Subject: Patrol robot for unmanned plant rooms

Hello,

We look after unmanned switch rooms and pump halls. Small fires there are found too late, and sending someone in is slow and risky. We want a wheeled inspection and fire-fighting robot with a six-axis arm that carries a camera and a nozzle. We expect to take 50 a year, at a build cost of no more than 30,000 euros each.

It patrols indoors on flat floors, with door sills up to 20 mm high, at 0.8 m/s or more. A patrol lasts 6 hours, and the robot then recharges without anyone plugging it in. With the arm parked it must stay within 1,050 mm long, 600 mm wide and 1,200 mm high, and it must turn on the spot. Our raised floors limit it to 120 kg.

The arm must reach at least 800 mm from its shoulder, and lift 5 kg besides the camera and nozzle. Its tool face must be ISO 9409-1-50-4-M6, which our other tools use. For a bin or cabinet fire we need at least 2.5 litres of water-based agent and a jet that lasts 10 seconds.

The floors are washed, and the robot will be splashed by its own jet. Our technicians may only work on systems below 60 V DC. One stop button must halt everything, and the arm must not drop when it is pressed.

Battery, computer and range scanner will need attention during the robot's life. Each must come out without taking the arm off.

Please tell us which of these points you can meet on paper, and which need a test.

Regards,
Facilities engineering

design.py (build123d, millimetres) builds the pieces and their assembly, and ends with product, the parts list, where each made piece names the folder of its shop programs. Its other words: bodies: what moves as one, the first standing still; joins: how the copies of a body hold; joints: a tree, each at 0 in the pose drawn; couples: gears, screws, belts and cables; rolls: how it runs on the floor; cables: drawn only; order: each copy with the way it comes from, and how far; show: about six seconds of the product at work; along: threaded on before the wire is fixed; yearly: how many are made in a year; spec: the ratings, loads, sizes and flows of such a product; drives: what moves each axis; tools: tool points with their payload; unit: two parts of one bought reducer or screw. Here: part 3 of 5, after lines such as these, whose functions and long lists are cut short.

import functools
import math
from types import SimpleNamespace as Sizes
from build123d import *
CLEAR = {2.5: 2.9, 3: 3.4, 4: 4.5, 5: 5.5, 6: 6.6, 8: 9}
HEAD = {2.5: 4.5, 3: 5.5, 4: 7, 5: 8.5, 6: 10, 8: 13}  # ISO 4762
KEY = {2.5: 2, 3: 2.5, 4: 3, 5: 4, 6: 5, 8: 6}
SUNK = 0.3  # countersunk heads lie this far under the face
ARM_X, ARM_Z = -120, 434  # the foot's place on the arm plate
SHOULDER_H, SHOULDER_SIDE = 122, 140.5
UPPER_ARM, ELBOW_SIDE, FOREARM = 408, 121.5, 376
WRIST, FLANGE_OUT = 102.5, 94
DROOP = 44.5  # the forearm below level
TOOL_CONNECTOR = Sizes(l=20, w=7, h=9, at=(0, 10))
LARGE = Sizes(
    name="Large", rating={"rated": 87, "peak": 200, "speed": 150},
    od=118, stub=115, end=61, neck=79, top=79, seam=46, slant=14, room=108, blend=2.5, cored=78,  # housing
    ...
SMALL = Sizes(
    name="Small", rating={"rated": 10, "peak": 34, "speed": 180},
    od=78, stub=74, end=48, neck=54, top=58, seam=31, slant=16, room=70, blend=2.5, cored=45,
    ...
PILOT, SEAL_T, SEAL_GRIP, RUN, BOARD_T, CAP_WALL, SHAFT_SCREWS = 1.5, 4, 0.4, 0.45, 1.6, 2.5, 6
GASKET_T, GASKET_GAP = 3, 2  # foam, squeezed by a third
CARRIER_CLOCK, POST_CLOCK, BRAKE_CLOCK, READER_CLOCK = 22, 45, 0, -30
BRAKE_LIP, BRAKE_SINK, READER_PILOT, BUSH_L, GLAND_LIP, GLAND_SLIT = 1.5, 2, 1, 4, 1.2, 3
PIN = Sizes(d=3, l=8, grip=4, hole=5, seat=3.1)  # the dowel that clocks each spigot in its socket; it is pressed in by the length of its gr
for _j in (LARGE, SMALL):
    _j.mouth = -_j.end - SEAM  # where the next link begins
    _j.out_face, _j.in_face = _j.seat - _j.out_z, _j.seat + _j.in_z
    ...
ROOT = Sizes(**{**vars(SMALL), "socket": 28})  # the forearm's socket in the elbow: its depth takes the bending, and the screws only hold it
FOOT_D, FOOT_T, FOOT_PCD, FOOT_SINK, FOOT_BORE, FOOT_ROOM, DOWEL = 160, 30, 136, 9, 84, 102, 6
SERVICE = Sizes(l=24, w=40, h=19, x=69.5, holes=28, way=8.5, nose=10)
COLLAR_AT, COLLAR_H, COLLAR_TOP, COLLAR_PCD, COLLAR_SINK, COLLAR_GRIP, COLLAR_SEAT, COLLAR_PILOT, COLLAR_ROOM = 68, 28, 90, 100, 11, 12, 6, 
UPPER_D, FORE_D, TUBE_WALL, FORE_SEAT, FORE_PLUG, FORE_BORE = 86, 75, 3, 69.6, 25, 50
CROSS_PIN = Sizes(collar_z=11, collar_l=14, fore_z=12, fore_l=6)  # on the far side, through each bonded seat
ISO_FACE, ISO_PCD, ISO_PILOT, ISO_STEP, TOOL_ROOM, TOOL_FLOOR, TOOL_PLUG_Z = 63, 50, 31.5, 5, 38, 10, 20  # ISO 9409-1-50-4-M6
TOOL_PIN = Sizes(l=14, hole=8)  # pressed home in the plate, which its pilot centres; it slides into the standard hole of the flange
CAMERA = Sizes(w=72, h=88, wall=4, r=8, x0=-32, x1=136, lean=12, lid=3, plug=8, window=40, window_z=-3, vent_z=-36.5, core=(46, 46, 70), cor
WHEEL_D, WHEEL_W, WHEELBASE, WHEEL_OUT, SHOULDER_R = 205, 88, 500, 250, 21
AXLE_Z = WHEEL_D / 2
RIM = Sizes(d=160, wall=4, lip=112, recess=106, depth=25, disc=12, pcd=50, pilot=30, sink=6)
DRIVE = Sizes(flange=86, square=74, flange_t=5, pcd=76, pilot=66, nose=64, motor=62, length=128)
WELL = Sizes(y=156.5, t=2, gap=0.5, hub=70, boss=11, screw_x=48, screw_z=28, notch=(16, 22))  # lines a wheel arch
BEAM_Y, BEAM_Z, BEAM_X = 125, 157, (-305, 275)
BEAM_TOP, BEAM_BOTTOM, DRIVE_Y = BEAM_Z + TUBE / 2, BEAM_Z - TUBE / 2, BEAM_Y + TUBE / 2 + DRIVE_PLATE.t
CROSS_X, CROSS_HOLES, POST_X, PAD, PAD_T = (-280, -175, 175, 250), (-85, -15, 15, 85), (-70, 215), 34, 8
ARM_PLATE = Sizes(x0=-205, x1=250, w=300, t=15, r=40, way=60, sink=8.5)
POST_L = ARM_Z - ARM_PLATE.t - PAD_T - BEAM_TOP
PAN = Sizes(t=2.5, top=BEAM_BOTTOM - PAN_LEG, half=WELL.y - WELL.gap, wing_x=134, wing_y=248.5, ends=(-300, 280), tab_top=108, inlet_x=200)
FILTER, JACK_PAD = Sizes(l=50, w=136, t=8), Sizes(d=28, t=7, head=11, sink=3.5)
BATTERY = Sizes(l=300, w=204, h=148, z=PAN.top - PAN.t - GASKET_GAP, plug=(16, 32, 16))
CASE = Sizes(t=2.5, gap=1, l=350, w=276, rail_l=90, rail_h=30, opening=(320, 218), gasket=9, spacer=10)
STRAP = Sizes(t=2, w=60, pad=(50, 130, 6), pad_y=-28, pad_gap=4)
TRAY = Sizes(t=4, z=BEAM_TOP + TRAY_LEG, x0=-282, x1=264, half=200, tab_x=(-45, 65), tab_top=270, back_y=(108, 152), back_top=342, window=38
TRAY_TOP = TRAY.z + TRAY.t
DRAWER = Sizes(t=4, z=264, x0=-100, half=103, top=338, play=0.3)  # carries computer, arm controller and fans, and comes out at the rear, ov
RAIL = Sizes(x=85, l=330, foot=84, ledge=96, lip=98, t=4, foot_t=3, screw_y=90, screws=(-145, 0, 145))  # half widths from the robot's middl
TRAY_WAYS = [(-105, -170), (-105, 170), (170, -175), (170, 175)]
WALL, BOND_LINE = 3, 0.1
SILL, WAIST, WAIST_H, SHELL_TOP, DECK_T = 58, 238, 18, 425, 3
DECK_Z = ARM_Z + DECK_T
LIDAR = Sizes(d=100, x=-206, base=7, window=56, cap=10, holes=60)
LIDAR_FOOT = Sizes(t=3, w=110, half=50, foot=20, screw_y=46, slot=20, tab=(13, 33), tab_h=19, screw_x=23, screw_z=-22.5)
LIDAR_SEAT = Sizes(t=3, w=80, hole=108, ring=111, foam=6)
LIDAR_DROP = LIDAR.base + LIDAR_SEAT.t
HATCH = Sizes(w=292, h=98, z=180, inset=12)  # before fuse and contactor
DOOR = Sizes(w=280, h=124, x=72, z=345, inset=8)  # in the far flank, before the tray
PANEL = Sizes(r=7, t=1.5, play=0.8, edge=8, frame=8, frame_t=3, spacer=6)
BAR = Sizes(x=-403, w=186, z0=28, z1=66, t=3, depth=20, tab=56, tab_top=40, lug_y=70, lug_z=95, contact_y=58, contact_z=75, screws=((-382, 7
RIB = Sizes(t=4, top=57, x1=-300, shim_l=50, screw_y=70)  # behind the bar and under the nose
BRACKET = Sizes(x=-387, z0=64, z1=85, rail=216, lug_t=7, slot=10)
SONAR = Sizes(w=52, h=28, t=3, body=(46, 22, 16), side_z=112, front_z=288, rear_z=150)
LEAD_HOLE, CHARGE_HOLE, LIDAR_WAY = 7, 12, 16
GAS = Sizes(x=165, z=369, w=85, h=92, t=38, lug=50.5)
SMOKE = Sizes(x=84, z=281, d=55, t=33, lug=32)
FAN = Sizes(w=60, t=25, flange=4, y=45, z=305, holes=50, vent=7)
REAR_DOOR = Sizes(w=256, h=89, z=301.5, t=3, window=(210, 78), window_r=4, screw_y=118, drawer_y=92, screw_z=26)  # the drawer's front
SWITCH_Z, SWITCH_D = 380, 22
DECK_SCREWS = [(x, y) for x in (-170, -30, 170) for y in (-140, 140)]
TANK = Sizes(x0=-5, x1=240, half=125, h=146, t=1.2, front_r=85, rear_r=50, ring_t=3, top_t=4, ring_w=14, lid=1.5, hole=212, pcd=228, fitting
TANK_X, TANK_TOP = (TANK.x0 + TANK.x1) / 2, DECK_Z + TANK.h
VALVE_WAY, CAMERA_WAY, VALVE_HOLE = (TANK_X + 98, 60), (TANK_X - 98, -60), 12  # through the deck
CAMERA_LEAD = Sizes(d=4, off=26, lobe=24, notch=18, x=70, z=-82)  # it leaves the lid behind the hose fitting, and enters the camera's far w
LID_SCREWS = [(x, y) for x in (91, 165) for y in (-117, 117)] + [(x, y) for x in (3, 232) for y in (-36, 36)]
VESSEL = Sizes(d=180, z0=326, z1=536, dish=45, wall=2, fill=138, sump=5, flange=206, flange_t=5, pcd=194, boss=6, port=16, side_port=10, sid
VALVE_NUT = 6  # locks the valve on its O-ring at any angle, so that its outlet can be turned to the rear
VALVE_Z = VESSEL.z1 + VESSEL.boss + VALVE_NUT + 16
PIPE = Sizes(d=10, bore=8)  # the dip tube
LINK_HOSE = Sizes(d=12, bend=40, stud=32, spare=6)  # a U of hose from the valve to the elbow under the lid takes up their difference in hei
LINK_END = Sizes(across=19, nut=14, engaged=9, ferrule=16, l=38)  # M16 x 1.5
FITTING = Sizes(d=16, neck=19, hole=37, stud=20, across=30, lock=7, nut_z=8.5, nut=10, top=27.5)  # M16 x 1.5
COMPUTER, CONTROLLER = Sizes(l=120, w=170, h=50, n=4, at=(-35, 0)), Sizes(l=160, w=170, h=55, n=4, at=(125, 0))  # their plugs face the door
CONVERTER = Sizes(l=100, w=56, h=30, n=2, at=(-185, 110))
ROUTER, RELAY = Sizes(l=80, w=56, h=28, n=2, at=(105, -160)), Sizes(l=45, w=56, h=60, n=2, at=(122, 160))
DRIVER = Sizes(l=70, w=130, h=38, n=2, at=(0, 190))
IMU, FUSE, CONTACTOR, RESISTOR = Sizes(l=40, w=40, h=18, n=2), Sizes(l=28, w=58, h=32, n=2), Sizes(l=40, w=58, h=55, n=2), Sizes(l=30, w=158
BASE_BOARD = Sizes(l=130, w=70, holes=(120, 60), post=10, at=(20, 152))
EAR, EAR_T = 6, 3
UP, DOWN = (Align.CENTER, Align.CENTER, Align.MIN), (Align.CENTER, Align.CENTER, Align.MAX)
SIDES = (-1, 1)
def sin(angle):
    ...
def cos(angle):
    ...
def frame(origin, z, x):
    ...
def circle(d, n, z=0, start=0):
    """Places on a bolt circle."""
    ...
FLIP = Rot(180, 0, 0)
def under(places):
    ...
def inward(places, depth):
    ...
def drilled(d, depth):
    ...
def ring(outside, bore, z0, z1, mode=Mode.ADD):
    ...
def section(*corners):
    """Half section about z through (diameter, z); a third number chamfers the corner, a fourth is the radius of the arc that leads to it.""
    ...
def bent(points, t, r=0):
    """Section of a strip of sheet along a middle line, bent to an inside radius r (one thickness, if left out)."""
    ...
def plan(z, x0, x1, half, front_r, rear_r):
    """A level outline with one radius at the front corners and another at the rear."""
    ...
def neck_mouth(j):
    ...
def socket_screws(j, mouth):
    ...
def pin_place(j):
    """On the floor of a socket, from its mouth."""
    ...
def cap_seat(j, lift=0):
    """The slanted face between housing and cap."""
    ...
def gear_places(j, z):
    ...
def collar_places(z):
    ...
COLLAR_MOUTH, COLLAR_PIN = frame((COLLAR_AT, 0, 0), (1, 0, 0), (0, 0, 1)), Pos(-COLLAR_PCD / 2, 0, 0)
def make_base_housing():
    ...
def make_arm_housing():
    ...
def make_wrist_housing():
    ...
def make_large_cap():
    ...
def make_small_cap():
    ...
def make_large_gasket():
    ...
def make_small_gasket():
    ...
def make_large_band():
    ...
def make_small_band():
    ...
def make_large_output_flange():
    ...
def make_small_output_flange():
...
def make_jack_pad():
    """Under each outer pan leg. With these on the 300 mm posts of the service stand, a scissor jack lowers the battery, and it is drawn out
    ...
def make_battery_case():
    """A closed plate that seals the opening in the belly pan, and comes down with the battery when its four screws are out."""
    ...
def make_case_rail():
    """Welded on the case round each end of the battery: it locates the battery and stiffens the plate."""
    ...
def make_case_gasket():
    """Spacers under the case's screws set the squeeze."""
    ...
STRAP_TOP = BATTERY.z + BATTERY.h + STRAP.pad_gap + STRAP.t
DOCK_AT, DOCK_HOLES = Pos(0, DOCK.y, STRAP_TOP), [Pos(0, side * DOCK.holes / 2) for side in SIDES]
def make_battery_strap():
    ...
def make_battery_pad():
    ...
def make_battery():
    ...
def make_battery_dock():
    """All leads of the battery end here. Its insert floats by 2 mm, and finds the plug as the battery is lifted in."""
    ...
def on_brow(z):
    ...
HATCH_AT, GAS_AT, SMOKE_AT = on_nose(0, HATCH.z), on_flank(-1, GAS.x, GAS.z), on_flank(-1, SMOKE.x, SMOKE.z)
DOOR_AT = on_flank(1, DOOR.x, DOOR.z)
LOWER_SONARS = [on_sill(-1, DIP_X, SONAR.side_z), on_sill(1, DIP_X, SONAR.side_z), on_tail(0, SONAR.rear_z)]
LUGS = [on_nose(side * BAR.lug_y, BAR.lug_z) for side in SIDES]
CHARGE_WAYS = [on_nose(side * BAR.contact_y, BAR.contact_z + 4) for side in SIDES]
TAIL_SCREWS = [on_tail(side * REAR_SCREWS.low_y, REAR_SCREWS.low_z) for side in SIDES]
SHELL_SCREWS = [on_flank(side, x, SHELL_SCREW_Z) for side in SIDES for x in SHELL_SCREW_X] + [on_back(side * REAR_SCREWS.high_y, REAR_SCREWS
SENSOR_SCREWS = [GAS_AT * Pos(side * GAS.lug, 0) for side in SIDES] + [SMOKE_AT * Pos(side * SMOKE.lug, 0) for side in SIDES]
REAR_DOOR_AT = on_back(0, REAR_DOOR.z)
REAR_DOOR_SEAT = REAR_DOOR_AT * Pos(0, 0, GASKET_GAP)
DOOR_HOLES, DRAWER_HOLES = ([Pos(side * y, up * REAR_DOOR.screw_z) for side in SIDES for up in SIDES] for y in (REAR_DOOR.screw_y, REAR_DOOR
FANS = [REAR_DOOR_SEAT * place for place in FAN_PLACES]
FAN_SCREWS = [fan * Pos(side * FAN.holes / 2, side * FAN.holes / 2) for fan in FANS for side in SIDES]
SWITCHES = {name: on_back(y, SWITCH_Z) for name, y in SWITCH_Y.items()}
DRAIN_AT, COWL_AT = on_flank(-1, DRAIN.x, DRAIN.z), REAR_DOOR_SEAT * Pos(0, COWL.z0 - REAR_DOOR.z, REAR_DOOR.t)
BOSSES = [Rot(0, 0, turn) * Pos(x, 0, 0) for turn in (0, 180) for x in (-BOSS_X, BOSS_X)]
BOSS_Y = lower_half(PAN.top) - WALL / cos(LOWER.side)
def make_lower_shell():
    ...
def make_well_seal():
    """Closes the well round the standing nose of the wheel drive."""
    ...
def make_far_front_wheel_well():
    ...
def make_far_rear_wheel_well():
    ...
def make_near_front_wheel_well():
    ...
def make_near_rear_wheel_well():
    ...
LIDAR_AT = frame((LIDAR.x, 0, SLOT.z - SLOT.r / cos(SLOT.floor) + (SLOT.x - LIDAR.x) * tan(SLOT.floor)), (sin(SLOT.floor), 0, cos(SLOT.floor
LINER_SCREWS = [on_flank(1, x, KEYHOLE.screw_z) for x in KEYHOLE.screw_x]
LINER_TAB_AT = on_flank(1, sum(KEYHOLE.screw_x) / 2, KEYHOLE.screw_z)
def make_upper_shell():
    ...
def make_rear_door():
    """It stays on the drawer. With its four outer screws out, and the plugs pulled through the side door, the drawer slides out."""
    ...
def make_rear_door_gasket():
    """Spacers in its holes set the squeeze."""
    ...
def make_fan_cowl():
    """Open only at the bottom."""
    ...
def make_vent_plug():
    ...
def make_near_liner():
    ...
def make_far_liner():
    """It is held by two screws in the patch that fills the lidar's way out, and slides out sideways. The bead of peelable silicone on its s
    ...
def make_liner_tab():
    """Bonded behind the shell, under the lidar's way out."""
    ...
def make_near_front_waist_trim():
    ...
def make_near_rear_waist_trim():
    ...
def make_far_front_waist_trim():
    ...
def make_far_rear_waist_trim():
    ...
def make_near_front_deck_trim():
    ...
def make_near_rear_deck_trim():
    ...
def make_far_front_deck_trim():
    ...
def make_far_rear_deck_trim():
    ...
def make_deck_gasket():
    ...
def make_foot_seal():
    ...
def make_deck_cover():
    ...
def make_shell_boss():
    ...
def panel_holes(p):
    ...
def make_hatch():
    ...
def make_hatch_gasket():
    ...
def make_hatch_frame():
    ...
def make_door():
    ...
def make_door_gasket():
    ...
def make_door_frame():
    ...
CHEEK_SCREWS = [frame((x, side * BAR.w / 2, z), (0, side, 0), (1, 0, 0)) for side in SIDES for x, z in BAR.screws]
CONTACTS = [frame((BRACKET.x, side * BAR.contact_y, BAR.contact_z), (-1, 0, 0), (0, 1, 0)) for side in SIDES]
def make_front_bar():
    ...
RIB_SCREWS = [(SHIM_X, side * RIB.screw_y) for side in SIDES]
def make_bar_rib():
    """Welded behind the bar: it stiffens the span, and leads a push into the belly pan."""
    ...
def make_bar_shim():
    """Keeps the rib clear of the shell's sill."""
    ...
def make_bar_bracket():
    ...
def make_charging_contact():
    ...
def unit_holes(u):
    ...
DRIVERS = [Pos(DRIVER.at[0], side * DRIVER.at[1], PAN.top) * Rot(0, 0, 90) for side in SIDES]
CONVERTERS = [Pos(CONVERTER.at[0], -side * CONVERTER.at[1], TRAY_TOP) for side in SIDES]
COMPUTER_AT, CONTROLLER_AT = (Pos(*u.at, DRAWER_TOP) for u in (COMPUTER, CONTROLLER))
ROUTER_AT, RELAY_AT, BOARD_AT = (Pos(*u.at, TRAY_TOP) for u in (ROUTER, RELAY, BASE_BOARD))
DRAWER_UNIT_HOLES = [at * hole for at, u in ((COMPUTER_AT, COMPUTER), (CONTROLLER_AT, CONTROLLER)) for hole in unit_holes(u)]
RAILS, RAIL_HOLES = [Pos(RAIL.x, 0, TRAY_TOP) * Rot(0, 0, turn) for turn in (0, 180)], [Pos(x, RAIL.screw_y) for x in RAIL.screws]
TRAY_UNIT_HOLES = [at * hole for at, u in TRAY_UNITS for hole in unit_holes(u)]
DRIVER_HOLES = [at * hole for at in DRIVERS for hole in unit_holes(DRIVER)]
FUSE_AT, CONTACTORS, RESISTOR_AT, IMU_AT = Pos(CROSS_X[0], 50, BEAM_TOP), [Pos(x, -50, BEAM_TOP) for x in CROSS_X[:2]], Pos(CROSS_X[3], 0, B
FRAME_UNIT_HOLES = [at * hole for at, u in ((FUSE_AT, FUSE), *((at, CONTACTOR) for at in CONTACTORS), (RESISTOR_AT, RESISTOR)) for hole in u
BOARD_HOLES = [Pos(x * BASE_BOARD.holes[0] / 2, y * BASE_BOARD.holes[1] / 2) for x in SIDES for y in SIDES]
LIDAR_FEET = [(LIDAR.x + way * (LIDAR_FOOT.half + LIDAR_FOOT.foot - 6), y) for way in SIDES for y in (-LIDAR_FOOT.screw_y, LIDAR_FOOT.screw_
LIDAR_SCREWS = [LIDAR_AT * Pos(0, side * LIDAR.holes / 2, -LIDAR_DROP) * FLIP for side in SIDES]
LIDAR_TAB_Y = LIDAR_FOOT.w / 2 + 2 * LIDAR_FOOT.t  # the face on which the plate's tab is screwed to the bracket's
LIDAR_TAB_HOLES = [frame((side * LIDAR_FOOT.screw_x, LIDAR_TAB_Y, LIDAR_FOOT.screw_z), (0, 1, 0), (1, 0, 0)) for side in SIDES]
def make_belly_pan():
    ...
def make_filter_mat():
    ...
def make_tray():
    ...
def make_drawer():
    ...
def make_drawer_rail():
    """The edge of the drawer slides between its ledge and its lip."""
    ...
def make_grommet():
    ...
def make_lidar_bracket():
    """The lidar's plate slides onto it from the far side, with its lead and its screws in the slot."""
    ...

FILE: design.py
def make_lidar_plate():
    s, z = LIDAR_SEAT, -LIDAR.base - LIDAR_SEAT.t / 2
    y = LIDAR_TAB_Y + s.t / 2
    with BuildPart() as part:
        extrude(Plane.YZ * bent([(-LIDAR_FOOT.w / 2, z), (y, z), (y, -LIDAR_DROP - LIDAR_FOOT.tab_h)], s.t), amount=s.w / 2, both=True)
        with Locations((0, 0, -LIDAR.base)):
            drilled(LIDAR_WAY, s.t)
            with GridLocations(0, LIDAR.holes, 1, 2):
                drilled(CLEAR[4], s.t)
        with Locations(*inward(LIDAR_TAB_HOLES, -s.t)):
            drilled(CLEAR[4], s.t)
    return part.part


def make_lidar_gasket():
    """It grips the lidar's base, and the two liners squeeze it by a third."""
    s = LIDAR_SEAT
    with BuildPart() as part:
        ring(s.ring, LIDAR.d - 0.4, 0, s.foam)
    return part.part


def make_base_board():
    with BuildPart() as part:
        with BuildSketch():
            Rectangle(BASE_BOARD.l, BASE_BOARD.w)
            with Locations(*BOARD_HOLES):
                Circle(1.6, mode=Mode.SUBTRACT)
        extrude(amount=BOARD_T)
    return part.part


# ======== Tank housing and agent ========
def tank_plan(inset=0):
    t = TANK
    return plan(0, t.x0 + inset, t.x1 - inset, t.half - inset, t.front_r - inset, t.rear_r - inset)


def make_tank_wall():
    outside, inside = tank_plan(), tank_plan(TANK.t)
    with BuildPart() as part:
        extrude(outside, amount=TANK.h)
        extrude(inside, amount=TANK.h, mode=Mode.SUBTRACT)
        with Locations((TANK.x1, 0, TANK.ring_t)):  # drain
            Box(4 * TANK.t, *TANK.drain, align=UP, mode=Mode.SUBTRACT)
    return part.part


def make_tank_floor_ring():
    outline = tank_plan(TANK.t + 0.1)
    with BuildPart() as part:
        extrude(outline, amount=TANK.ring_t)
        with Locations((0, 0, TANK.ring_t)):
            with Locations((TANK_X, 0)):
                drilled(TANK.hole, TANK.ring_t)
            with Locations(VALVE_WAY, CAMERA_WAY):
                drilled(VALVE_HOLE, TANK.ring_t)
            with Locations(*TANK_HOLES):
                drilled(CLEAR[4], TANK.ring_t)
    return part.part


def lead_bush(hole, grip, bore=6):
    end, shank = -grip - 1, hole + 0.3
    with BuildPart() as part:
        revolve(section((bore, end), (shank, end, 0.8), (shank, 0), (hole + 4, 0), (hole + 4, 2, 0.8), (bore, 2)), Axis.Z)
    return part.part


TAB_AT = Pos(*TANK.fitting) * Rot(0, 0, math.degrees(math.atan2(TANK.fitting[1], TANK.fitting[0] - TANK_X)))  # its x points away from the vessel
LID_WAY = TAB_AT * Pos(-CAMERA_LEAD.off, 0)
VESSEL_TOP, FLANGE_TOP = VESSEL.z1 + VESSEL.boss, DECK_Z + VESSEL.seat + VESSEL.flange_t
SIDE_PORTS = [Pos(0, side * VESSEL.side_at, VESSEL_TOP) for side in SIDES]
LID_PORTS = [(TANK_X + port.position.X, port.position.Y) for port in SIDE_PORTS]


def make_tank_top_ring():
    """Its tab carries the hose fitting, which it keeps from turning, and the bush of the camera's lead, so that the lid is free."""
    outside, inside = tank_plan(TANK.t + 0.1), tank_plan(TANK.t + TANK.ring_w)
    with BuildPart() as part:
        with BuildSketch():
            add(outside)
            add(inside, mode=Mode.SUBTRACT)
            with Locations(TAB_AT):
                Circle(TANK.tab / 2)
                Rectangle(TANK.tab, TANK.tab, align=(Align.MIN, Align.CENTER))
                SlotCenterToCenter(2 * CAMERA_LEAD.off, CAMERA_LEAD.lobe)
            with Locations(LID_WAY):
                Circle(VALVE_HOLE / 2, mode=Mode.SUBTRACT)
            with Locations(TANK.fitting):
                RegularPolygon((FITTING.neck + 0.4) / 2, 6, major_radius=False, mode=Mode.SUBTRACT)
            add(outside, mode=Mode.INTERSECT)
        extrude(amount=-TANK.top_t)
        with Locations(*LID_SCREWS):
            drilled(4, TANK.top_t)
    return part.part


def make_tank_lid():
    outline = tank_plan()
    with BuildPart() as part:
        extrude(outline, amount=TANK.lid)
        with Locations((0, 0, TANK.lid)):
            with Locations(*LID_SCREWS):
                drilled(CLEAR[4], TANK.lid)
            with Locations(TANK.fitting):  # passes over the hose nuts
                drilled(FITTING.hole, TANK.lid)
            with Locations(*LID_PORTS):  # over the gauge and the fill valve
                drilled(TANK.port, TANK.lid)
        with BuildSketch(Plane(TAB_AT)), Locations((-CAMERA_LEAD.off / 2, 0)):  # round the bush of the camera's lead
            SlotCenterToCenter(CAMERA_LEAD.off, CAMERA_LEAD.notch)
        extrude(amount=TANK.lid, mode=Mode.SUBTRACT)
    return part.part


def make_sight_plug():
    """The gauge is read through it, and it is pulled out by hand to fill the vessel."""
    d, top = TANK.port, TANK.lid + 1
    with BuildPart() as part:
        revolve(section((d - 4, -1.5), (d + 2, -1.5, 1), (d + 2, 0), (d, 0), (d, TANK.lid), (d + 5, TANK.lid), (d + 5, top, 0.6), (0, top), (0, top - 1.2), (d - 4, top - 1.2)), Axis.Z)
    return part.part


def make_vessel_gasket():
    v = VESSEL
    with BuildPart() as part:
        with BuildSketch():
            Circle(v.flange / 2 + 1)
            Circle(v.d / 2 + 1, mode=Mode.SUBTRACT)
            with PolarLocations(v.pcd / 2, 4):
                Circle(CLEAR[5] / 2, mode=Mode.SUBTRACT)
        extrude(amount=v.gasket)
    return part.part


def vessel_section(inset):
    """A barrel with dished ends."""
    v = VESSEL
    with BuildSketch(Plane.XZ, mode=Mode.PRIVATE) as half, Locations((0, (v.z0 + v.z1) / 2)):
        Rectangle(v.d - 2 * inset, v.z1 - v.z0 - 2 * v.dish)
        with GridLocations(0, v.z1 - v.z0 - 2 * v.dish, 1, 2):
            Ellipse(v.d / 2 - inset, v.dish - inset)
        Rectangle(v.d, 2 * v.z1, align=(Align.MIN, Align.CENTER), mode=Mode.INTERSECT)
    return half.sketch


def make_vessel():
    v = VESSEL
    with BuildPart() as part:
        revolve(vessel_section(0), Axis.Z)
        revolve(vessel_section(v.wall), Axis.Z, mode=Mode.SUBTRACT)
        ring(v.flange, v.d - 1, FLANGE_TOP - v.flange_t, FLANGE_TOP)
        with Locations((0, 0, VESSEL_TOP)):
            Cylinder(v.side_at + 11, v.boss + 8, align=DOWN)
            drilled(v.port, 20)
        with Locations(*SIDE_PORTS):
            drilled(v.side_port, 20)
        with Locations(*circle(v.pcd, 4, FLANGE_TOP)):
            drilled(CLEAR[5], v.flange_t)
    return part.part


def make_agent():
    v = VESSEL
    with BuildPart() as part:
        revolve(vessel_section(v.wall), Axis.Z)
        split(bisect_by=Plane.XY.offset(v.z0 + v.wall + v.fill), keep=Keep.BOTTOM)
        with Locations((0, 0, v.z0 + v.wall + v.fill)):  # round the dip tube
            drilled(PIPE.d + 0.4, v.fill - v.sump + 1)
    return part.part


VALVE_STUD = 13 + VALVE_NUT + 1.5  # one turn to spare
VALVE_PORT, ELBOW_PORT = (frame((LINK_HOSE.stud, 0, z), (1, 0, 0), (0, 1, 0)) for z in (VALVE_Z - VESSEL_TOP, VALVE_Z - TANK_TOP))


def make_agent_valve():
    rise, dip = VALVE_Z - VESSEL_TOP, VESSEL_TOP - VESSEL.z0 - VESSEL.wall - VESSEL.sump
    with BuildPart() as part:
        with Locations((0, 0, VALVE_STUD - 13)):
            Box(34, 28, 29, align=UP)
            Cylinder(VESSEL.port / 2, VALVE_STUD, align=DOWN)
        Cylinder(PIPE.d / 2, dip, align=DOWN)
        with Locations((-17, 0, rise + 2)):  # coil
            Box(38, 28, 28, align=(Align.MAX, Align.CENTER, Align.CENTER))
        with Locations(VALVE_PORT):
            Cylinder(FITTING.d / 2, LINK_HOSE.stud - 17, align=DOWN)
            drilled(PIPE.bore, LINK_HOSE.stud + 4)
        with Locations((0, 0, rise)):
            drilled(PIPE.bore, rise + dip)
    return part.part


def make_gauge():
    with BuildPart() as part:
        revolve(section((0, -9), (VESSEL.side_port, -9), (VESSEL.side_port, 0), (14, 0), (14, 12), (32, 12), (32, 28, 2), (0, 28)), Axis.Z)
    return part.part


def make_relief_valve():
    with BuildPart() as part:
        revolve(section((4, -9), (VESSEL.side_port, -9), (VESSEL.side_port, 0), (17, 0), (17, 8), (14, 8), (14, 30, 2), (0, 30), (0, 6), (4, 6)), Axis.Z)
    return part.part


def make_bulkhead_elbow():
    f, drop, seat = FITTING, TANK_TOP - VALVE_Z, -TANK.top_t
    with BuildPart() as part:
        revolve(section((0, -drop - 9), (18, -drop - 9), (18, seat - 4), (26, seat - 4), (26, seat), (f.d, seat), (f.d, f.stud), (0, f.stud)), Axis.Z)
        with BuildSketch(Plane.XY.offset(seat)):
            RegularPolygon(f.neck / 2, 6, major_radius=False)
        extrude(amount=TANK.top_t - 0.5)
        with Locations(ELBOW_PORT):
            Cylinder(f.d / 2, LINK_HOSE.stud, align=DOWN)
            drilled(PIPE.bore, LINK_HOSE.stud + 4)
        with Locations((0, 0, f.stud)):
            drilled(PIPE.bore, drop + f.stud)
    return part.part


def make_hose_nut():
    """The swivel nut at the tank: it seats on the end of the elbow, clear of the nut that holds the elbow."""
    f = FITTING
    with BuildPart() as part:
        with BuildSketch():
            RegularPolygon(f.across / 2, 6, major_radius=False)
        extrude(amount=f.nut)
        revolve(section((0, 0), (35, 0), (35, f.nut, 2), (0, f.nut)), Axis.Z, mode=Mode.INTERSECT)
        ring(22, 0, f.nut, f.top - f.nut_z)
        with Locations(FLIP):
            drilled(f.d, f.stud - f.nut_z)
            drilled(PIPE.bore, f.top)
    return part.part


# ======== Bought sensors and electronics ========
def lidar_part(z0, z1, d=LIDAR.d):
    with BuildPart() as part:
        ring(d, 0, z0, z1)
        if z0 < 0:
            with Locations(*under([Pos(0, side * LIDAR.holes / 2, z0) for side in SIDES])):
                drilled(4, LIDAR.base - 1)
    return part.part


def make_sonar():
    with BuildPart() as part:
        with BuildSketch():
            SlotOverall(SONAR.w, SONAR.h)
        extrude(amount=SONAR.t)
        chamfer(part.faces().sort_by(Axis.Z)[-1].edges(), 1)
        with BuildSketch():
            SlotOverall(*SONAR.body[:2])
        extrude(amount=-SONAR.body[2])
        with BuildSketch(Plane.XY.offset(SONAR.t)), GridLocations(SONAR.w - SONAR.h, 0, 2, 1):  # two transducers
            Circle(10)
            Circle(8, mode=Mode.SUBTRACT)
        extrude(amount=-1.5, mode=Mode.SUBTRACT)
    return part.part


def make_gas_sensor():
    g = GAS
    with BuildPart() as part:
        Box(g.w, g.h, g.t, align=UP)
        fillet(part.edges().filter_by(Axis.Z), 2)
        with BuildSketch(Plane.XY.offset(17)):  # seam of the lid
            Rectangle(g.w + 2, g.h + 2)
            RectangleRounded(g.w - 1.2, g.h - 1.2, 1.4, mode=Mode.SUBTRACT)
        extrude(amount=0.8, mode=Mode.SUBTRACT)
        with BuildSketch():
            SlotCenterToCenter(2 * g.lug, 13)
        extrude(amount=4)
        with BuildSketch(), GridLocations(0, g.h - 11, 1, 2):  # bosses of the lid's screws
            SlotCenterToCenter(2 * g.lug, 10)
        extrude(amount=17)
        with Locations((0, 0, 17)), GridLocations(2 * g.lug, g.h - 11, 2, 2):
            drilled(5, 9)
        with Locations((0, 0, 4)), GridLocations(2 * g.lug, 0, 2, 1):
            drilled(CLEAR[3], 4)
    return part.part


GAS_GLAND = frame((-15, -GAS.h / 2, 16), (0, -1, 0), (1, 0, 0))


def make_sensor_nut():
    with BuildPart() as part:
        revolve(section((3, 0), (14, 0), (14, 1), (6, 1), (6, 3.5), (3, 3.5)), Axis.Z)
    return part.part


def make_gas_gland():
    with BuildPart() as part:
        with BuildSketch():
            RegularPolygon(9.5, 6)
        extrude(amount=4)
        revolve(section((5, 0), (17, 0), (17, 16, 3.5), (5, 16)), Axis.Z)
        with Locations((0, 0, 16)):
            drilled(5, 16)
    return part.part


def make_smoke_sensor():
    s = SMOKE
    with BuildPart() as part:
        Cylinder(s.d / 2, s.t, align=UP)
        fillet(part.edges().sort_by(Axis.Z)[-1], 1.5)
        with BuildSketch():
            SlotCenterToCenter(2 * s.lug, 10)
        extrude(amount=3)
        with Locations(frame((0, 2 - s.d / 2, 9), (0, -1, 0), (1, 0, 0))):  # air nipple
            Cylinder(3, 11, align=UP)
        with Locations((0, 0, 3)), GridLocations(2 * s.lug, 0, 2, 1):
            drilled(CLEAR[3], 3)
    return part.part


def unit(u, fins=0):
    """A cased unit on a base with screw ears."""
    with BuildPart() as part:
        Box(u.l, u.w, u.h, align=UP)
        fillet(part.edges().filter_by(Axis.Z), 3)
        Box(u.l - 8, u.w + 4 * EAR - 2, EAR_T, align=UP)
        if fins:
            with Locations((0, 0, u.h)), GridLocations(0, (u.w - 16) / (fins - 1), 1, fins):
                Box(u.l, 4, 8, align=DOWN, mode=Mode.SUBTRACT)
        with Locations(*[hole * Pos(0, 0, EAR_T) for hole in unit_holes(u)]):
            drilled(CLEAR[4], EAR_T)
    return part.part


def make_imu():
    with BuildPart() as part:
        Box(IMU.l, IMU.w, IMU.h, align=UP)
        fillet(part.edges().filter_by(Axis.Z), 4)
    return part.part


def make_fan():
    with BuildPart() as part:
        with BuildSketch():
            RectangleRounded(FAN.w, FAN.w, 4)
            Circle(FAN.w / 2 - 2, mode=Mode.SUBTRACT)
            Circle(13)
            with GridLocations(FAN.holes, FAN.holes, 2, 2):
                Circle(CLEAR[4] / 2, mode=Mode.SUBTRACT)
        extrude(amount=-FAN.t)
        with Locations(Pos(0, 0, -FAN.t) * FLIP), GridLocations(FAN.holes, FAN.holes, 2, 2):
            drilled(HEAD[4] + 1, FAN.t - FAN.flange)
        with Locations((0, 0, -1)), PolarLocations(20, 4):
            Box(18, 3, 2)
        with Locations((0, 0, -FAN.t / 2)), PolarLocations(19, 7):
            Box(15, 18, 1.2, rotation=(45, 0, 0))
    return part.part


def push_button():
    with BuildPart() as part:
        revolve(section((0, -38), (SWITCH_D - 2, -38), (SWITCH_D - 2, -14), (SWITCH_D, -14), (SWITCH_D, 0), (29, 0), (29, 6, 1), (22, 6), (22, 5, 0.5), (0, 5)), Axis.Z)
    return part.part


def panel_switch(head, high):
    with BuildPart() as part:
        revolve(section((0, -38), (SWITCH_D - 2, -38), (SWITCH_D - 2, -14), (SWITCH_D, -14), (SWITCH_D, 0), (29, 0), (29, 6, 1), (18, 6), (18, high - 10), (head, high - 10), (head, high, 4), (0, high)), Axis.Z)
    return part.part


# ======== Standard parts: a screw's origin is the face that bears on the work ========
@functools.cache
def screw(m, length, head="cap"):
    shank = [(0, -length), (m, -length, 0.1 * m)]
    top = {"cap": m, "button": 0.55 * m, "sunk": 0, "set": 0}[head]
    shape = {"cap": [(m, 0), (HEAD[m], 0), (HEAD[m], m, 0.1 * m)], "button": [(m, 0), (1.9 * m, 0), (1.9 * m, 0.08 * m), (0.8 * m, top, 0, m)], "sunk": [(m, -0.62 * m), (2.24 * m, 0)], "set": [(m, 0)]}[head]
    with BuildPart() as part:
        revolve(section(*shank, *shape, (0, top)), Axis.Z)
        with BuildSketch(Plane.XY.offset(top)):
            RegularPolygon(KEY[m] / 2 * (1 if head == "cap" else 0.75), 6, major_radius=False)
        extrude(amount=-0.45 * m, mode=Mode.SUBTRACT)
    return part.part


@functools.cache
def nut(m, across, high):
    with BuildPart() as part:
        with BuildSketch():
            RegularPolygon(across / 2, 6, major_radius=False)
            Circle(m / 2, mode=Mode.SUBTRACT)
        extrude(amount=high)
    return part.part


def standoff_depth(m, length):
    return min(length - 1.5, 2.7 * m)


@functools.cache
def standoff(m, length, stud):
    with BuildPart() as part:
        with BuildSketch():
            RegularPolygon(HEAD[m] / 2, 6, major_radius=False)
        extrude(amount=length)
        Cylinder(m / 2, stud, align=DOWN)
        with Locations((0, 0, length)):
            drilled(m, standoff_depth(m, length))
    return part.part


@functools.cache
def dowel(length, d=DOWEL):
    with BuildPart() as part:
        revolve(section((0, 0), (d, 0, 0.1 * d), (d, length, 0.1 * d), (0, length)), Axis.Z)
    return part.part


@functools.cache
def sleeve(outside, bore, z0, z1):
    with BuildPart() as part:
        ring(outside, bore, z0, z1)
    return part.part


# ======== Where the pieces stand ========
Z2 = ARM_Z + SHOULDER_H
Z3, FORE_Y = Z2 + UPPER_ARM, ELBOW_SIDE - SHOULDER_SIDE
FORE_WAY = Vector(-cos(DROOP), 0, -sin(DROOP))
X4, Z4, WRIST_Y = ARM_X + FOREARM * FORE_WAY.X, Z3 + FOREARM * FORE_WAY.Z, FORE_Y - WRIST
FOOT_AT, ELBOW_AT, TOOL_AT = Pos(ARM_X, 0, ARM_Z), frame((ARM_X, FORE_Y, Z3), (0, 1, 0), FORE_WAY), Pos(X4 - WRIST, WRIST_Y, Z4 - FLANGE_OUT)
J1, J2, J3 = frame((ARM_X, 0, Z2), (0, 0, 1), (0, -1, 0)), frame((ARM_X, -SHOULDER_SIDE, Z2), (0, -1, 0), (0, 0, 1)), frame((ARM_X, -SHOULDER_SIDE, Z3), (0, -1, 0), (0, 0, -1))
J4, J5, J6 = frame((X4, FORE_Y, Z4), (0, 1, 0), -FORE_WAY), frame((X4, WRIST_Y, Z4), (1, 0, 0), (0, 1, 0)), frame((X4 - WRIST, WRIST_Y, Z4), (0, 0, 1), (1, 0, 0))
LARGE.joints, SMALL.joints = [J1, J2, J3], [J4, J5, J6]
LARGE.sockets = [FOOT_AT * FOOT_MOUTH, J1 * neck_mouth(LARGE), ELBOW_AT * ELBOW_MOUTH]  # what each output plugs into
SMALL.sockets = [J5 * neck_mouth(SMALL), J6 * neck_mouth(SMALL), TOOL_AT * TOOL_MOUTH]
FORE_ENDS, COLLARS = [ELBOW_AT * ELBOW_NECK, J4 * neck_mouth(SMALL)], [J2 * COLLAR_MOUTH, J3 * COLLAR_MOUTH]
WHEELS = [frame((end * WHEELBASE / 2, side * DRIVE_Y, AXLE_Z), (0, side, 0), (-side, 0, 0)) for end in SIDES for side in SIDES]
HUBS = [wheel * Pos(0, 0, DRIVE_OUT) for wheel in WHEELS]
VESSEL_AT, FITTING_AT = Pos(TANK_X, 0, 0), Pos(*TANK.fitting, TANK_TOP)
CAMERA_FRONT = TOOL_AT * CAMERA_AT


def within(frames, places):
    return [outer * place for outer in frames for place in places]


for _j in (LARGE, SMALL):
    _j.outputs = [mouth * Pos(0, 0, -_j.mouth) for mouth in _j.sockets]
    _j.gear_screws = within(_j.joints, under(gear_places(_j, _j.seat - _j.gear_t)))
    _j.output_screws = within(_j.outputs, under(circle(_j.out_pcd, _j.out_n, _j.out_face - _j.out_grip)))
    _j.shaft_screws = within(_j.joints, circle(_j.in_pcd, SHAFT_SCREWS, _j.hub_top, 30))
    _j.carrier_screws = within(_j.joints, circle(_j.ring_pcd, 4, _j.brake_z, CARRIER_CLOCK))
    _j.brake_screws = within(_j.joints, circle(_j.brake_pcd, 3, _j.brake_z + _j.brake_t - BRAKE_SINK, BRAKE_CLOCK))
    _j.reader_screws = within(_j.joints, reader_feet(_j, _j.reader_z + BOARD_T))
    _j.dowels = within(_j.sockets, [pin_place(_j) * Pos(0, 0, PIN.grip - PIN.l)])
    _j.posts = within(_j.joints, circle(_j.ring_pcd, 4, _j.brake_z, POST_CLOCK))
    _j.top_posts = within(_j.joints, circle(_j.ring_pcd, 4, _j.board_z + BOARD_T, POST_CLOCK))
    _j.cap_screws = within(_j.joints, circle(_j.ring_pcd, 4, _j.top - _j.small_m, POST_CLOCK))
    _j.boards = within(_j.joints, [Pos(0, 0, _j.board_z)])
    _j.bands = _j.sockets + FORE_ENDS * (_j is SMALL)
    _j.radial_screws = [p for mouth in _j.bands for p in inward(socket_screws(_j, mouth), SUNK)]
    _j.bearings = within(_j.joints, [Pos(0, 0, _j.bearing_z)])
    _j.windings = within(_j.joints, [Pos(0, 0, _j.stack_z) * FLIP, Pos(0, 0, _j.stack_z + _j.stack)])
    _j.gaskets = within(_j.joints, [cap_seat(_j, (GASKET_GAP - GASKET_T) / 2).location])

# The in-line connectors of the loom: one on the face of each output flange, and one in each neck that a link's tube joins
CONNECTORS = [LARGE.connector] * 2 + [Sizes(**{**vars(SMALL.connector), "at": LARGE.connector.at})] + [SMALL.connector] * 2 + [TOOL_CONNECTOR]
OUTPUT_FACES = [mouth * Pos(0, 0, -j.socket) for j in (LARGE, SMALL) for mouth in j.sockets]
OUTPUT_CONNECTORS = [face * Pos(*c.at) * FLIP for face, c in zip(OUTPUT_FACES, CONNECTORS)]
NECK_FLOORS = [*inward(COLLARS, COLLAR_ROOM), *inward(FORE_ENDS[1:], SMALL.socket + SMALL.pocket.depth)]
NECK_CONNECTORS = [*within(NECK_FLOORS[:2], [Pos(0, LARGE.connector.at[1])]), NECK_FLOORS[2] * Pos(*SMALL.connector.at)]


def at(places, shape):
    return [place * shape for place in places]


def level(points, z):
    return [Pos(x, y, z) for x, y in points]


ELBOW_CLIP_AT = frame((ARM_X, -SHOULDER_SIDE, Z3), (0, 0, 1), (1, 0, 0))
WRIST_CLIP_AT = frame((X4 + WRIST_HOSE_X, WRIST_Y, Z4), (0, 0, 1), (0, -1, 0))
BOSS_HOLES = under([boss * Pos(0, BOSS_Y - 10, PAN.top) for boss in BOSSES])
OUTLET = VESSEL_AT * Pos(0, 0, VESSEL_TOP)
LINK_ENDS = inward([OUTLET * VALVE_PORT, FITTING_AT * ELBOW_PORT], LINK_END.engaged)
HATCH_SEAT, DOOR_SEAT = inward([HATCH_AT, DOOR_AT], WALL)
PANEL_HOLES = within([HATCH_SEAT], panel_holes(HATCH)) + within([DOOR_SEAT], panel_holes(DOOR))
LINK_DOWELS = [place * Pos(0, 0, PIN.grip - PIN.l) for place in (*within(COLLARS, [COLLAR_PIN]), FORE_ENDS[0] * forearm_pin(ROOT), FORE_ENDS[1] * forearm_pin(SMALL))]
COLLAR_PINS = within(COLLARS, [cross_pin(-1, UPPER_D / 2 - TUBE_WALL, CROSS_PIN.collar_z)])
FORE_PINS = within(FORE_ENDS, [cross_pin(1, FORE_D / 2 - CROSS_PIN.fore_l - 0.2, CROSS_PIN.fore_z)])
JACK_PADS = under(level(PAN_LEGS, PAN.top - PAN.t))
CORE_AT = CAMERA_FRONT * Pos(0, CAMERA.window_z, CAMERA.plug + 1)

if __name__ == "__main__":
    assembly = Compound(children=[
        *at([frame((BEAM_X[0], side * BEAM_Y, BEAM_Z), (1, 0, 0), (0, 1, 0)) for side in SIDES], make_long_beam()),  # Long beam
        *at([frame((x, -CROSS_L / 2, BEAM_Z), (0, 1, 0), (-1, 0, 0)) for x in CROSS_X], make_cross_member()),  # Cross member
        *at(level(POSTS, BEAM_TOP), make_post()),  # Post
        *at(level(POSTS, BEAM_TOP + POST_L), make_post_pad()),  # Post pad
        *at(under(level(PAN_LEGS + CASE_LEGS, BEAM_BOTTOM)), make_pan_leg()),  # Pan leg
        *at(level(TRAY_LEGS, BEAM_TOP), make_tray_leg()),  # Tray leg
        *at(WHEELS, make_drive_plate()),  # Drive plate
        *at(WHEELS, make_wheel_drive_case()),  # Wheel drive
        *at(WHEELS, make_wheel_drive_output()),  # Wheel hub
        *at(within(WHEELS, circle(DRIVE.pcd, 4, DRIVE.flange_t, 45)), screw(5, 10)),  # Drive screw
        Pos() * make_near_front_wheel_well(),  # Near front wheel well-1
        Pos() * make_near_rear_wheel_well(),  # Near rear wheel well-1
        Pos() * make_far_front_wheel_well(),  # Far front wheel well-1
        Pos() * make_far_rear_wheel_well(),  # Far rear wheel well-1
        *at(inward(within(WHEELS, WELL_HOLES), DRIVE_Y - WELL.y - WELL.t), screw(4, 20, "button")),  # Well screw
        *at(inward(WHEELS, DRIVE_Y - WELL.y - WELL.t), make_well_seal()),  # Well seal
        *at(HUBS, make_rim()),  # Rim
        *at(HUBS, make_tyre()),  # Tyre
        *at(within(HUBS, circle(RIM.pcd, 6, RIM.disc - RIM.sink, 30)), screw(5, 12)),  # Wheel screw
        Pos() * make_battery_case(),  # Battery case-1
        *at([Pos(0, 0, BATTERY.z) * Rot(0, 0, turn) for turn in (0, 180)], make_case_rail()),  # Case rail
        Pos(0, 0, BATTERY.z) * make_case_gasket(),  # Case gasket-1
        *at(level(CASE_LEGS, BATTERY.z), sleeve(CASE.spacer, CLEAR[5], 0, GASKET_GAP)),  # Case spacer
        *at(under(level(CASE_LEGS, BATTERY.z - CASE.t)), screw(5, 16, "button")),  # Case screw
        Pos(0, 0, BATTERY.z) * make_battery(),  # Battery-1
        Pos() * make_battery_strap(),  # Battery strap-1
        Pos(0, STRAP.pad_y, STRAP_TOP - STRAP.t) * make_battery_pad(),  # Battery pad-1
        DOCK_AT * make_battery_dock(),  # Battery dock-1
        *at(under(inward(within([DOCK_AT], DOCK_HOLES), STRAP.t)), screw(4, 8, "button")),  # Dock screw
        IMU_AT * make_imu(),  # Inertial sensor-1
        FUSE_AT * unit(FUSE),  # Main fuse-1
        *at(CONTACTORS, unit(CONTACTOR)),  # Contactor
        RESISTOR_AT * unit(RESISTOR),  # Brake resistor-1
        *at(inward(FRAME_UNIT_HOLES, -EAR_T), screw(4, 8)),  # Frame unit screw
        Pos() * make_belly_pan(),  # Belly pan-1
        *at(under(inward(LUGS, WALL + PAN.t)), nut(5, 8, 4.7)),  # Lug nut
        *at(under(inward(DRIVER_HOLES, PAN.t) + inward(TAIL_SCREWS, WALL + PAN.t)), nut(4, 7, 3.2)),  # Pan nut

        *at(level(RIB_SCREWS, PAN.top), nut(6, 10, 5.2)),  # Rib nut
        *at([Pos(end * PAN.inlet_x, 0, PAN.top) for end in SIDES], make_filter_mat()),  # Filter mat
        *at(JACK_PADS, make_jack_pad()),  # Jack pad
        *at(inward(JACK_PADS, JACK_PAD.sink - JACK_PAD.t), screw(5, 16, "button")),  # Pan screw
        *at(DRIVERS, unit(DRIVER, fins=12)),  # Wheel driver
        *at(inward(DRIVER_HOLES, -EAR_T), screw(4, 10)),  # Driver screw
        Pos() * make_tray(),  # Tray-1
        *at(level(TRAY_WAYS, TRAY.z), make_grommet()),  # Grommet
        *at(level(TRAY_LEGS, TRAY_TOP), screw(5, 12, "button")),  # Tray screw
        *at(RAILS, make_drawer_rail()),  # Drawer rail
        *at(inward(within(RAILS, RAIL_HOLES), -RAIL.foot_t), screw(4, 8)),  # Rail screw
        Pos() * make_drawer(),  # Drawer-1
        COMPUTER_AT * unit(COMPUTER, fins=16),  # Computer-1
        CONTROLLER_AT * unit(CONTROLLER, fins=16),  # Arm controller-1
        ROUTER_AT * unit(ROUTER),  # Router-1
        RELAY_AT * unit(RELAY),  # Safety relay-1
        CONVERTERS[0] * unit(CONVERTER, fins=5),  # Converter 24 V-1
        CONVERTERS[1] * unit(CONVERTER, fins=6),  # Converter 12 V-1
        *at(inward(TRAY_UNIT_HOLES + DRAWER_UNIT_HOLES, -EAR_T), screw(4, 8)),  # Unit screw
        *at(within([BOARD_AT], BOARD_HOLES), standoff(3, BASE_BOARD.post, 6)),  # Base board standoff
        BOARD_AT * Pos(0, 0, BASE_BOARD.post) * make_base_board(),  # Base board-1
        *at(inward(within([BOARD_AT], BOARD_HOLES), -BASE_BOARD.post - BOARD_T), screw(3, 6)),  # Base board screw
        *at(inward(FANS, DRAWER.t), make_fan()),  # Fan
        *at(under(inward(FAN_SCREWS, DRAWER.t + FAN.flange)), screw(4, 8)),  # Fan screw
        REAR_DOOR_SEAT * make_rear_door(),  # Rear door-1
        REAR_DOOR_AT * Pos(0, 0, GASKET_GAP - GASKET_T) * make_rear_door_gasket(),  # Rear door gasket-1
        *at(within([REAR_DOOR_AT], DOOR_HOLES), sleeve(HEAD[4], 4.2, 0, GASKET_GAP)),  # Rear door spacer
        *at(inward(within([REAR_DOOR_SEAT], DOOR_HOLES), -REAR_DOOR.t), screw(4, 12, "button")),  # Rear door screw
        *at(inward(within([REAR_DOOR_SEAT], DRAWER_HOLES), -REAR_DOOR.t), screw(4, 8, "button")),  # Drawer screw
        Pos() * make_lidar_bracket(),  # Lidar bracket-1
        *at(level(LIDAR_FEET, TRAY_TOP + LIDAR_FOOT.t), screw(4, 8)),  # Lidar bracket screw
        LIDAR_AT * make_lidar_plate(),  # Lidar plate-1
        *at(inward(within([LIDAR_AT], LIDAR_TAB_HOLES), -LIDAR_SEAT.t), screw(4, 8)),  # Lidar plate screw
        LIDAR_AT * Pos(0, 0, -LIDAR.base) * make_lidar_gasket(),  # Lidar gasket-1
        LIDAR_AT * lidar_part(-LIDAR.base, 0),  # Lidar base-1
        LIDAR_AT * lidar_part(0, LIDAR.window),  # Lidar window-1
        LIDAR_AT * lidar_part(LIDAR.window, LIDAR.window + LIDAR.cap),  # Lidar cap-1
        *at(LIDAR_SCREWS, screw(4, 8)),  # Lidar screw
        Pos() * make_lower_shell(),  # Lower shell-1
        *at(BOSSES, make_shell_boss()),  # Shell boss
        *at(BOSS_HOLES, sleeve(5, 4, -8, 0)),  # Boss insert
        *at(inward(BOSS_HOLES, -PAN.t), screw(4, 10, "button")),  # Boss screw
        *at(TAIL_SCREWS, screw(4, 10, "button")),  # Tail screw
        *at(under(inward(CHARGE_WAYS, WALL + PAN.t)), lead_bush(CHARGE_HOLE, PAN.t + WALL - 1.5)),  # Charge bush
        HATCH_SEAT * make_hatch_frame(),  # Hatch frame-1
        HATCH_SEAT * Pos(0, 0, (GASKET_GAP - GASKET_T) / 2) * make_hatch_gasket(),  # Hatch gasket-1
        HATCH_SEAT * Pos(0, 0, GASKET_GAP) * make_hatch(),  # Hatch-1
        DOOR_SEAT * make_door_frame(),  # Door frame-1
        DOOR_SEAT * Pos(0, 0, (GASKET_GAP - GASKET_T) / 2) * make_door_gasket(),  # Door gasket-1
        DOOR_SEAT * Pos(0, 0, GASKET_GAP) * make_door(),  # Door-1
        *at(PANEL_HOLES, sleeve(PANEL.spacer, 3.2, 0, GASKET_GAP)),  # Panel spacer
        *at(inward(PANEL_HOLES, -GASKET_GAP - PANEL.t), screw(3, 8, "button")),  # Panel screw
        *at([*LOWER_SONARS, on_brow(SONAR.front_z)], make_sonar()),  # Sonar
        Pos() * make_bar_bracket(),  # Bar bracket-1
        *at(inward(LUGS, 3 - BRACKET.lug_t), screw(5, 16, "button")),  # Lug screw
        *at(inward(CHEEK_SCREWS, BAR.t), sleeve(5, 4, -8, 0)),  # Bracket insert
        *at(CONTACTS, make_charging_contact()),  # Charging contact
        Pos() * make_front_bar(),  # Front bar-1
        Pos() * make_bar_rib(),  # Bar rib-1
        Pos() * make_bar_shim(),  # Bar shim-1
        *at(under(level(RIB_SCREWS, RIB.top - RIB.t)), screw(6, 16, "button")),  # Rib screw
        *at(CHEEK_SCREWS, screw(4, 10, "button")),  # Cheek screw
        Pos() * make_upper_shell(),  # Upper shell-1
        *at(SHELL_SCREWS, screw(4, 8, "button")),  # Shell screw
        GAS_AT * make_gas_sensor(),  # Gas detector-1
        GAS_AT * GAS_GLAND * make_gas_gland(),  # Gas detector gland-1
        SMOKE_AT * make_smoke_sensor(),  # Smoke detector-1
        *at(inward(SENSOR_SCREWS[:2], -4) + inward(SENSOR_SCREWS[2:], -3), screw(3, 10, "button")),  # Sensor screw
        *at(under(inward(SENSOR_SCREWS, WALL)), make_sensor_nut()),  # Sensor nut
        DRAIN_AT * make_vent_plug(),  # Vent plug-1
        COWL_AT * make_fan_cowl(),  # Fan cowl-1
        SWITCHES["stop"] * panel_switch(40, 30),  # Emergency stop-1
        SWITCHES["key"] * panel_switch(20, 20),  # Key switch-1
        SWITCHES["reset"] * push_button(),  # Reset button-1
        SWITCHES["wheel release"] * push_button(),  # Wheel release button-1
        SWITCHES["arm release"] * panel_switch(20, 20),  # Arm release switch-1
        SWITCHES["selector"] * panel_switch(26, 20),  # Joint selector-1
        *at(under(inward(SWITCHES.values(), WALL)), nut(SWITCH_D, 27, 5)),  # Switch nut
        Pos() * make_near_liner(),  # Near liner-1
        Pos() * make_far_liner(),  # Far liner-1
        LINER_TAB_AT * Pos(0, 0, -WALL) * make_liner_tab(),  # Liner tab-1
        *at(LINER_SCREWS, screw(3, 8, "button")),  # Liner screw
        Pos() * make_near_front_waist_trim(),  # Near front waist trim-1
        Pos() * make_near_rear_waist_trim(),  # Near rear waist trim-1
        Pos() * make_far_front_waist_trim(),  # Far front waist trim-1
        Pos() * make_far_rear_waist_trim(),  # Far rear waist trim-1
        Pos(0, 0, ARM_Z) * make_arm_plate(),  # Arm plate-1
        *at(level(POSTS, ARM_Z - ARM_PLATE.sink), screw(8, 16)),  # Arm plate screw
        Pos() * make_near_front_deck_trim(),  # Near front deck trim-1
        Pos() * make_near_rear_deck_trim(),  # Near rear deck trim-1
        Pos() * make_far_front_deck_trim(),  # Far front deck trim-1
        Pos() * make_far_rear_deck_trim(),  # Far rear deck trim-1
        Pos() * make_deck_gasket(),  # Deck gasket-1
        Pos() * make_deck_cover(),  # Deck cover-1
        FOOT_AT * make_foot_seal(),  # Foot seal-1
        *at(level(DECK_SCREWS, DECK_Z - SUNK), screw(4, 10, "sunk")),  # Deck screw
        VESSEL_AT * Pos(0, 0, DECK_Z + (VESSEL.seat - VESSEL.gasket) / 2) * make_vessel_gasket(),  # Vessel gasket-1
        VESSEL_AT * make_vessel(),  # Agent vessel-1
        VESSEL_AT * make_agent(),  # Agent-1
        *at(inward(VESSEL_HOLES, -FLANGE_TOP), screw(5, 20)),  # Vessel screw
        OUTLET * make_agent_valve(),  # Agent valve-1
        OUTLET * nut(VESSEL.port, 22, VALVE_NUT),  # Valve lock nut-1
        VESSEL_AT * SIDE_PORTS[1] * make_gauge(),  # Pressure gauge-1
        VESSEL_AT * SIDE_PORTS[0] * make_relief_valve(),  # Relief valve-1
        Pos(0, 0, DECK_Z) * make_tank_wall(),  # Tank wall-1
        Pos(0, 0, DECK_Z) * make_tank_floor_ring(),  # Tank floor ring-1
        Pos(0, 0, TANK_TOP) * make_tank_top_ring(),  # Tank top ring-1
        *at(inward(TANK_HOLES, -DECK_Z - TANK.ring_t), screw(4, 12)),  # Tank screw
        Pos(*VALVE_WAY, DECK_Z + TANK.ring_t) * lead_bush(VALVE_HOLE, TANK.ring_t + DECK_T + ARM_PLATE.t),  # Lead bush-1
        Pos(*CAMERA_WAY, DECK_Z + TANK.ring_t) * lead_bush(VALVE_HOLE, TANK.ring_t + DECK_T + ARM_PLATE.t, CAMERA_LEAD.d),  # Deck bush-1
        Pos(0, 0, TANK_TOP) * make_tank_lid(),  # Tank lid-1
        *at(level(LID_PORTS, TANK_TOP), make_sight_plug()),  # Sight plug
        *at(level(LID_SCREWS, TANK_TOP + TANK.lid), screw(4, 6, "button")),  # Lid screw
        FITTING_AT * make_bulkhead_elbow(),  # Bulkhead elbow-1
        *at(LINK_ENDS, hose_end(LINK_END, FITTING.d, PIPE.bore)),  # Link hose end
        FITTING_AT * nut(FITTING.d, FITTING.across, FITTING.lock),  # Bulkhead nut-1
        FITTING_AT * Pos(0, 0, FITTING.nut_z) * make_hose_nut(),  # Hose nut-1
        FOOT_AT * make_foot(),  # Foot-1
        *at(within([FOOT_AT], circle(FOOT_PCD, 4, FOOT_T - FOOT_SINK, 45)), screw(8, 35)),  # Foot screw
        *at(within([FOOT_AT], circle(FOOT_PCD, 2, -10, 90)), dowel(16)),  # Foot dowel
        FOOT_AT * Pos(SERVICE.x, 0, FOOT_T) * make_service_socket(),  # Service socket-1
        Pos(ARM_X + SERVICE.x, 0, ARM_Z - ARM_PLATE.t) * FLIP * lead_bush(VALVE_HOLE, ARM_PLATE.t - 1.5),  # Service bush-1
        *at([FOOT_AT * Pos(SERVICE.x, side * SERVICE.holes / 2, FOOT_T + SERVICE.h - 4) for side in SIDES], screw(3, 20)),  # Socket screw
        J1 * make_base_housing(),  # Base housing-1
        *at([J2, J3], make_arm_housing()),  # Arm housing
        *at(SMALL.joints, make_wrist_housing()),  # Wrist housing
        *at(LARGE.joints, make_large_cap()),  # Large cap
        *at(LARGE.gaskets, make_large_gasket()),  # Large gasket
        LARGE.bands[0] * make_large_band(),  # Foot band-1
        *at(LARGE.bands[1:], make_large_band()),  # Large band
        *at(LARGE.outputs, make_large_output_flange()),  # Large output flange
        *at(LARGE.outputs, make_large_centre_tube()),  # Large centre tube
        *at(LARGE.outputs, cable_guard(LARGE)),  # Large cable guard
        *at(LARGE.joints, make_large_motor_shaft()),  # Large motor shaft
        *at(LARGE.joints, make_large_carrier()),  # Large carrier
        *at(LARGE.boards, make_large_drive_board()),  # Large drive board
        *at(LARGE.joints, reducer_housing(LARGE)),  # Large circular spline
        *at(LARGE.outputs, reducer_output(LARGE)),  # Large flexspline
        *at(LARGE.joints, reducer_input(LARGE)),  # Large wave generator
        *at(LARGE.joints, stator_stack(LARGE)),  # Large stator
        *at(LARGE.windings, end_winding(LARGE)),  # Large winding
        *at(LARGE.joints, rotor(LARGE)),  # Large rotor
        *at(LARGE.bearings, bearing_ring(LARGE, inner=False)),  # Large bearing outer
        *at(LARGE.bearings, bearing_ring(LARGE, inner=True)),  # Large bearing inner
        *at(LARGE.joints, brake_body(LARGE)),  # Large brake
        *at(LARGE.joints, brake_disc(LARGE)),  # Large brake disc
        *at(LARGE.joints, motor_ring(LARGE)),  # Large motor encoder ring
        *at(LARGE.outputs, output_ring(LARGE)),  # Large output encoder ring
        *at(LARGE.joints, reader(LARGE)),  # Large encoder reader
        *at(LARGE.reader_screws, screw(LARGE.small_m, LARGE.reader_l)),  # Large reader screw
        *at(LARGE.joints, sleeve(LARGE.tube_seat + 2, LARGE.tube_seat, LARGE.reader_z, LARGE.reader_z + BUSH_L)),  # Large tube bush
        *at(LARGE.boards[:2], loom_grommet(LARGE.eye, LARGE.cable)),  # Large centre grommet
        LARGE.boards[2] * loom_grommet(LARGE.eye, SMALL.cable),  # Elbow grommet-1
        *at(within(LARGE.boards, [Pos(LARGE.gland_x, 0)]), loom_grommet(LARGE.gland, LARGE.cable)),  # Large neck grommet
        *at(OUTPUT_CONNECTORS[:2] + NECK_CONNECTORS[:2], joint_connector(LARGE.connector)),  # Large joint connector
        *at(LARGE.dowels, dowel(PIN.l, PIN.d)),  # Large joint dowel
        *at(LARGE.joints, lip_seal(LARGE)),  # Large lip seal
        *at(within(LARGE.joints, [Pos(-LARGE.lead_r, 0)]), lead_sleeve(LARGE)),  # Large lead sleeve
        *at(LARGE.radial_screws, screw(LARGE.radial_m, LARGE.radial_l, "sunk")),  # Large radial screw
        *at(LARGE.gear_screws, screw(LARGE.m, LARGE.gear_l)),  # Large reducer screw
        *at(LARGE.output_screws, screw(LARGE.m, LARGE.out_l)),  # Large output screw
        *at(LARGE.shaft_screws, screw(LARGE.small_m, LARGE.in_l)),  # Large shaft screw
        *at(LARGE.carrier_screws, screw(LARGE.small_m, LARGE.carrier_l)),  # Large carrier screw
        *at(LARGE.brake_screws, screw(LARGE.small_m, LARGE.brake_l)),  # Large brake screw
        *at(LARGE.posts, standoff(LARGE.small_m, LARGE.post, LARGE.stud)),  # Large board standoff
        *at(LARGE.top_posts, standoff(LARGE.small_m, LARGE.top_post, LARGE.stud)),  # Large cap standoff
        *at(LARGE.cap_screws, screw(LARGE.small_m, LARGE.cap_l)),  # Large cap screw
        *at(SMALL.joints, make_small_cap()),  # Small cap
        *at(SMALL.gaskets, make_small_gasket()),  # Small gasket
        *at(SMALL.bands, make_small_band()),  # Small band
        *at(SMALL.outputs, make_small_output_flange()),  # Small output flange
        *at(SMALL.outputs, make_small_centre_tube()),  # Small centre tube
        *at(SMALL.outputs, cable_guard(SMALL)),  # Small cable guard
        *at(SMALL.joints, make_small_motor_shaft()),  # Small motor shaft
        *at(SMALL.joints, make_small_carrier()),  # Small carrier
        *at(SMALL.boards, make_small_drive_board()),  # Small drive board
        *at(SMALL.joints, reducer_housing(SMALL)),  # Small circular spline
        *at(SMALL.outputs, reducer_output(SMALL)),  # Small flexspline
        *at(SMALL.joints, reducer_input(SMALL)),  # Small wave generator
        *at(SMALL.joints, stator_stack(SMALL)),  # Small stator
        *at(SMALL.windings, end_winding(SMALL)),  # Small winding
        *at(SMALL.joints, rotor(SMALL)),  # Small rotor
        *at(SMALL.bearings, bearing_ring(SMALL, inner=False)),  # Small bearing outer
        *at(SMALL.bearings, bearing_ring(SMALL, inner=True)),  # Small bearing inner
        *at(SMALL.joints, brake_body(SMALL)),  # Small brake
        *at(SMALL.joints, brake_disc(SMALL)),  # Small brake disc
        *at(SMALL.joints, motor_ring(SMALL)),  # Small motor encoder ring
        *at(SMALL.outputs, output_ring(SMALL)),  # Small output encoder ring
        *at(SMALL.joints, reader(SMALL)),  # Small encoder reader
        *at(SMALL.reader_screws, screw(SMALL.small_m, SMALL.reader_l)),  # Small reader screw
        *at(SMALL.joints, sleeve(SMALL.tube_seat + 2, SMALL.tube_seat, SMALL.reader_z, SMALL.reader_z + BUSH_L)),  # Small tube bush
        *at(SMALL.boards, loom_grommet(SMALL.eye, SMALL.cable)),  # Small centre grommet
        *at(within(SMALL.boards, [Pos(SMALL.gland_x, 0)]), loom_grommet(SMALL.gland, SMALL.cable)),  # Small neck grommet
        *at(OUTPUT_CONNECTORS[2:5] + NECK_CONNECTORS[2:], joint_connector(SMALL.connector)),  # Small joint connector
        OUTPUT_CONNECTORS[5] * joint_connector(TOOL_CONNECTOR),  # Tool connector-1
        *at(SMALL.dowels, dowel(PIN.l, PIN.d)),  # Small joint dowel
        *at(SMALL.joints, lip_seal(SMALL)),  # Small lip seal
        *at(within(SMALL.joints, [Pos(-SMALL.lead_r, 0)]), lead_sleeve(SMALL)),  # Small lead sleeve
        *at(SMALL.radial_screws, screw(SMALL.radial_m, SMALL.radial_l, "sunk")),  # Small radial screw
        *at(SMALL.gear_screws, screw(SMALL.m, SMALL.gear_l)),  # Small reducer screw
        *at(SMALL.output_screws, screw(SMALL.m, SMALL.out_l)),  # Small output screw
        *at(SMALL.shaft_screws, screw(SMALL.small_m, SMALL.in_l)),  # Small shaft screw
        *at(SMALL.carrier_screws, screw(SMALL.small_m, SMALL.carrier_l)),  # Small carrier screw
        *at(SMALL.brake_screws, screw(SMALL.small_m, SMALL.brake_l)),  # Small brake screw
        *at(SMALL.posts, standoff(SMALL.small_m, SMALL.post, SMALL.stud)),  # Small board standoff
        *at(SMALL.top_posts, standoff(SMALL.small_m, SMALL.top_post, SMALL.stud)),  # Small cap standoff
        *at(SMALL.cap_screws, screw(SMALL.small_m, SMALL.cap_l)),  # Small cap screw
        *at(COLLARS, make_collar()),  # Collar
        *at(within(COLLARS, collar_places(COLLAR_GRIP)), screw(5, 20)),  # Collar screw
        COLLARS[0] * Pos(0, 0, COLLAR_SEAT) * make_upper_arm_tube(),  # Upper arm tube-1
        ELBOW_AT * make_elbow(),  # Elbow-1
        FORE_ENDS[0] * make_forearm_root(),  # Forearm root-1
        FORE_ENDS[1] * make_forearm_end(),  # Forearm end-1
        *at(LINK_DOWELS, dowel(PIN.l, PIN.d)),  # Link dowel
        *at(COLLAR_PINS, dowel(CROSS_PIN.collar_l, PIN.d)),  # Collar pin
        *at(FORE_PINS, dowel(CROSS_PIN.fore_l, PIN.d)),  # Forearm pin
        FORE_ENDS[0] * make_forearm_tube(),  # Forearm tube-1
        ELBOW_CLIP_AT * make_elbow_hose_clip(),  # Elbow hose clip-1
        WRIST_CLIP_AT * make_wrist_hose_clip(),  # Wrist hose clip-1
        TOOL_AT * make_tool_flange(),  # Tool flange-1
        TOOL_AT * TOOL_PLUG * make_tool_socket(),  # Tool socket-1
        TOOL_AT * make_tool_plate(),  # Tool plate-1
        TOOL_AT * Pos(ISO_PCD / 2, 0, -TOOL_PIN.hole) * dowel(TOOL_PIN.l),  # Tool dowel-1
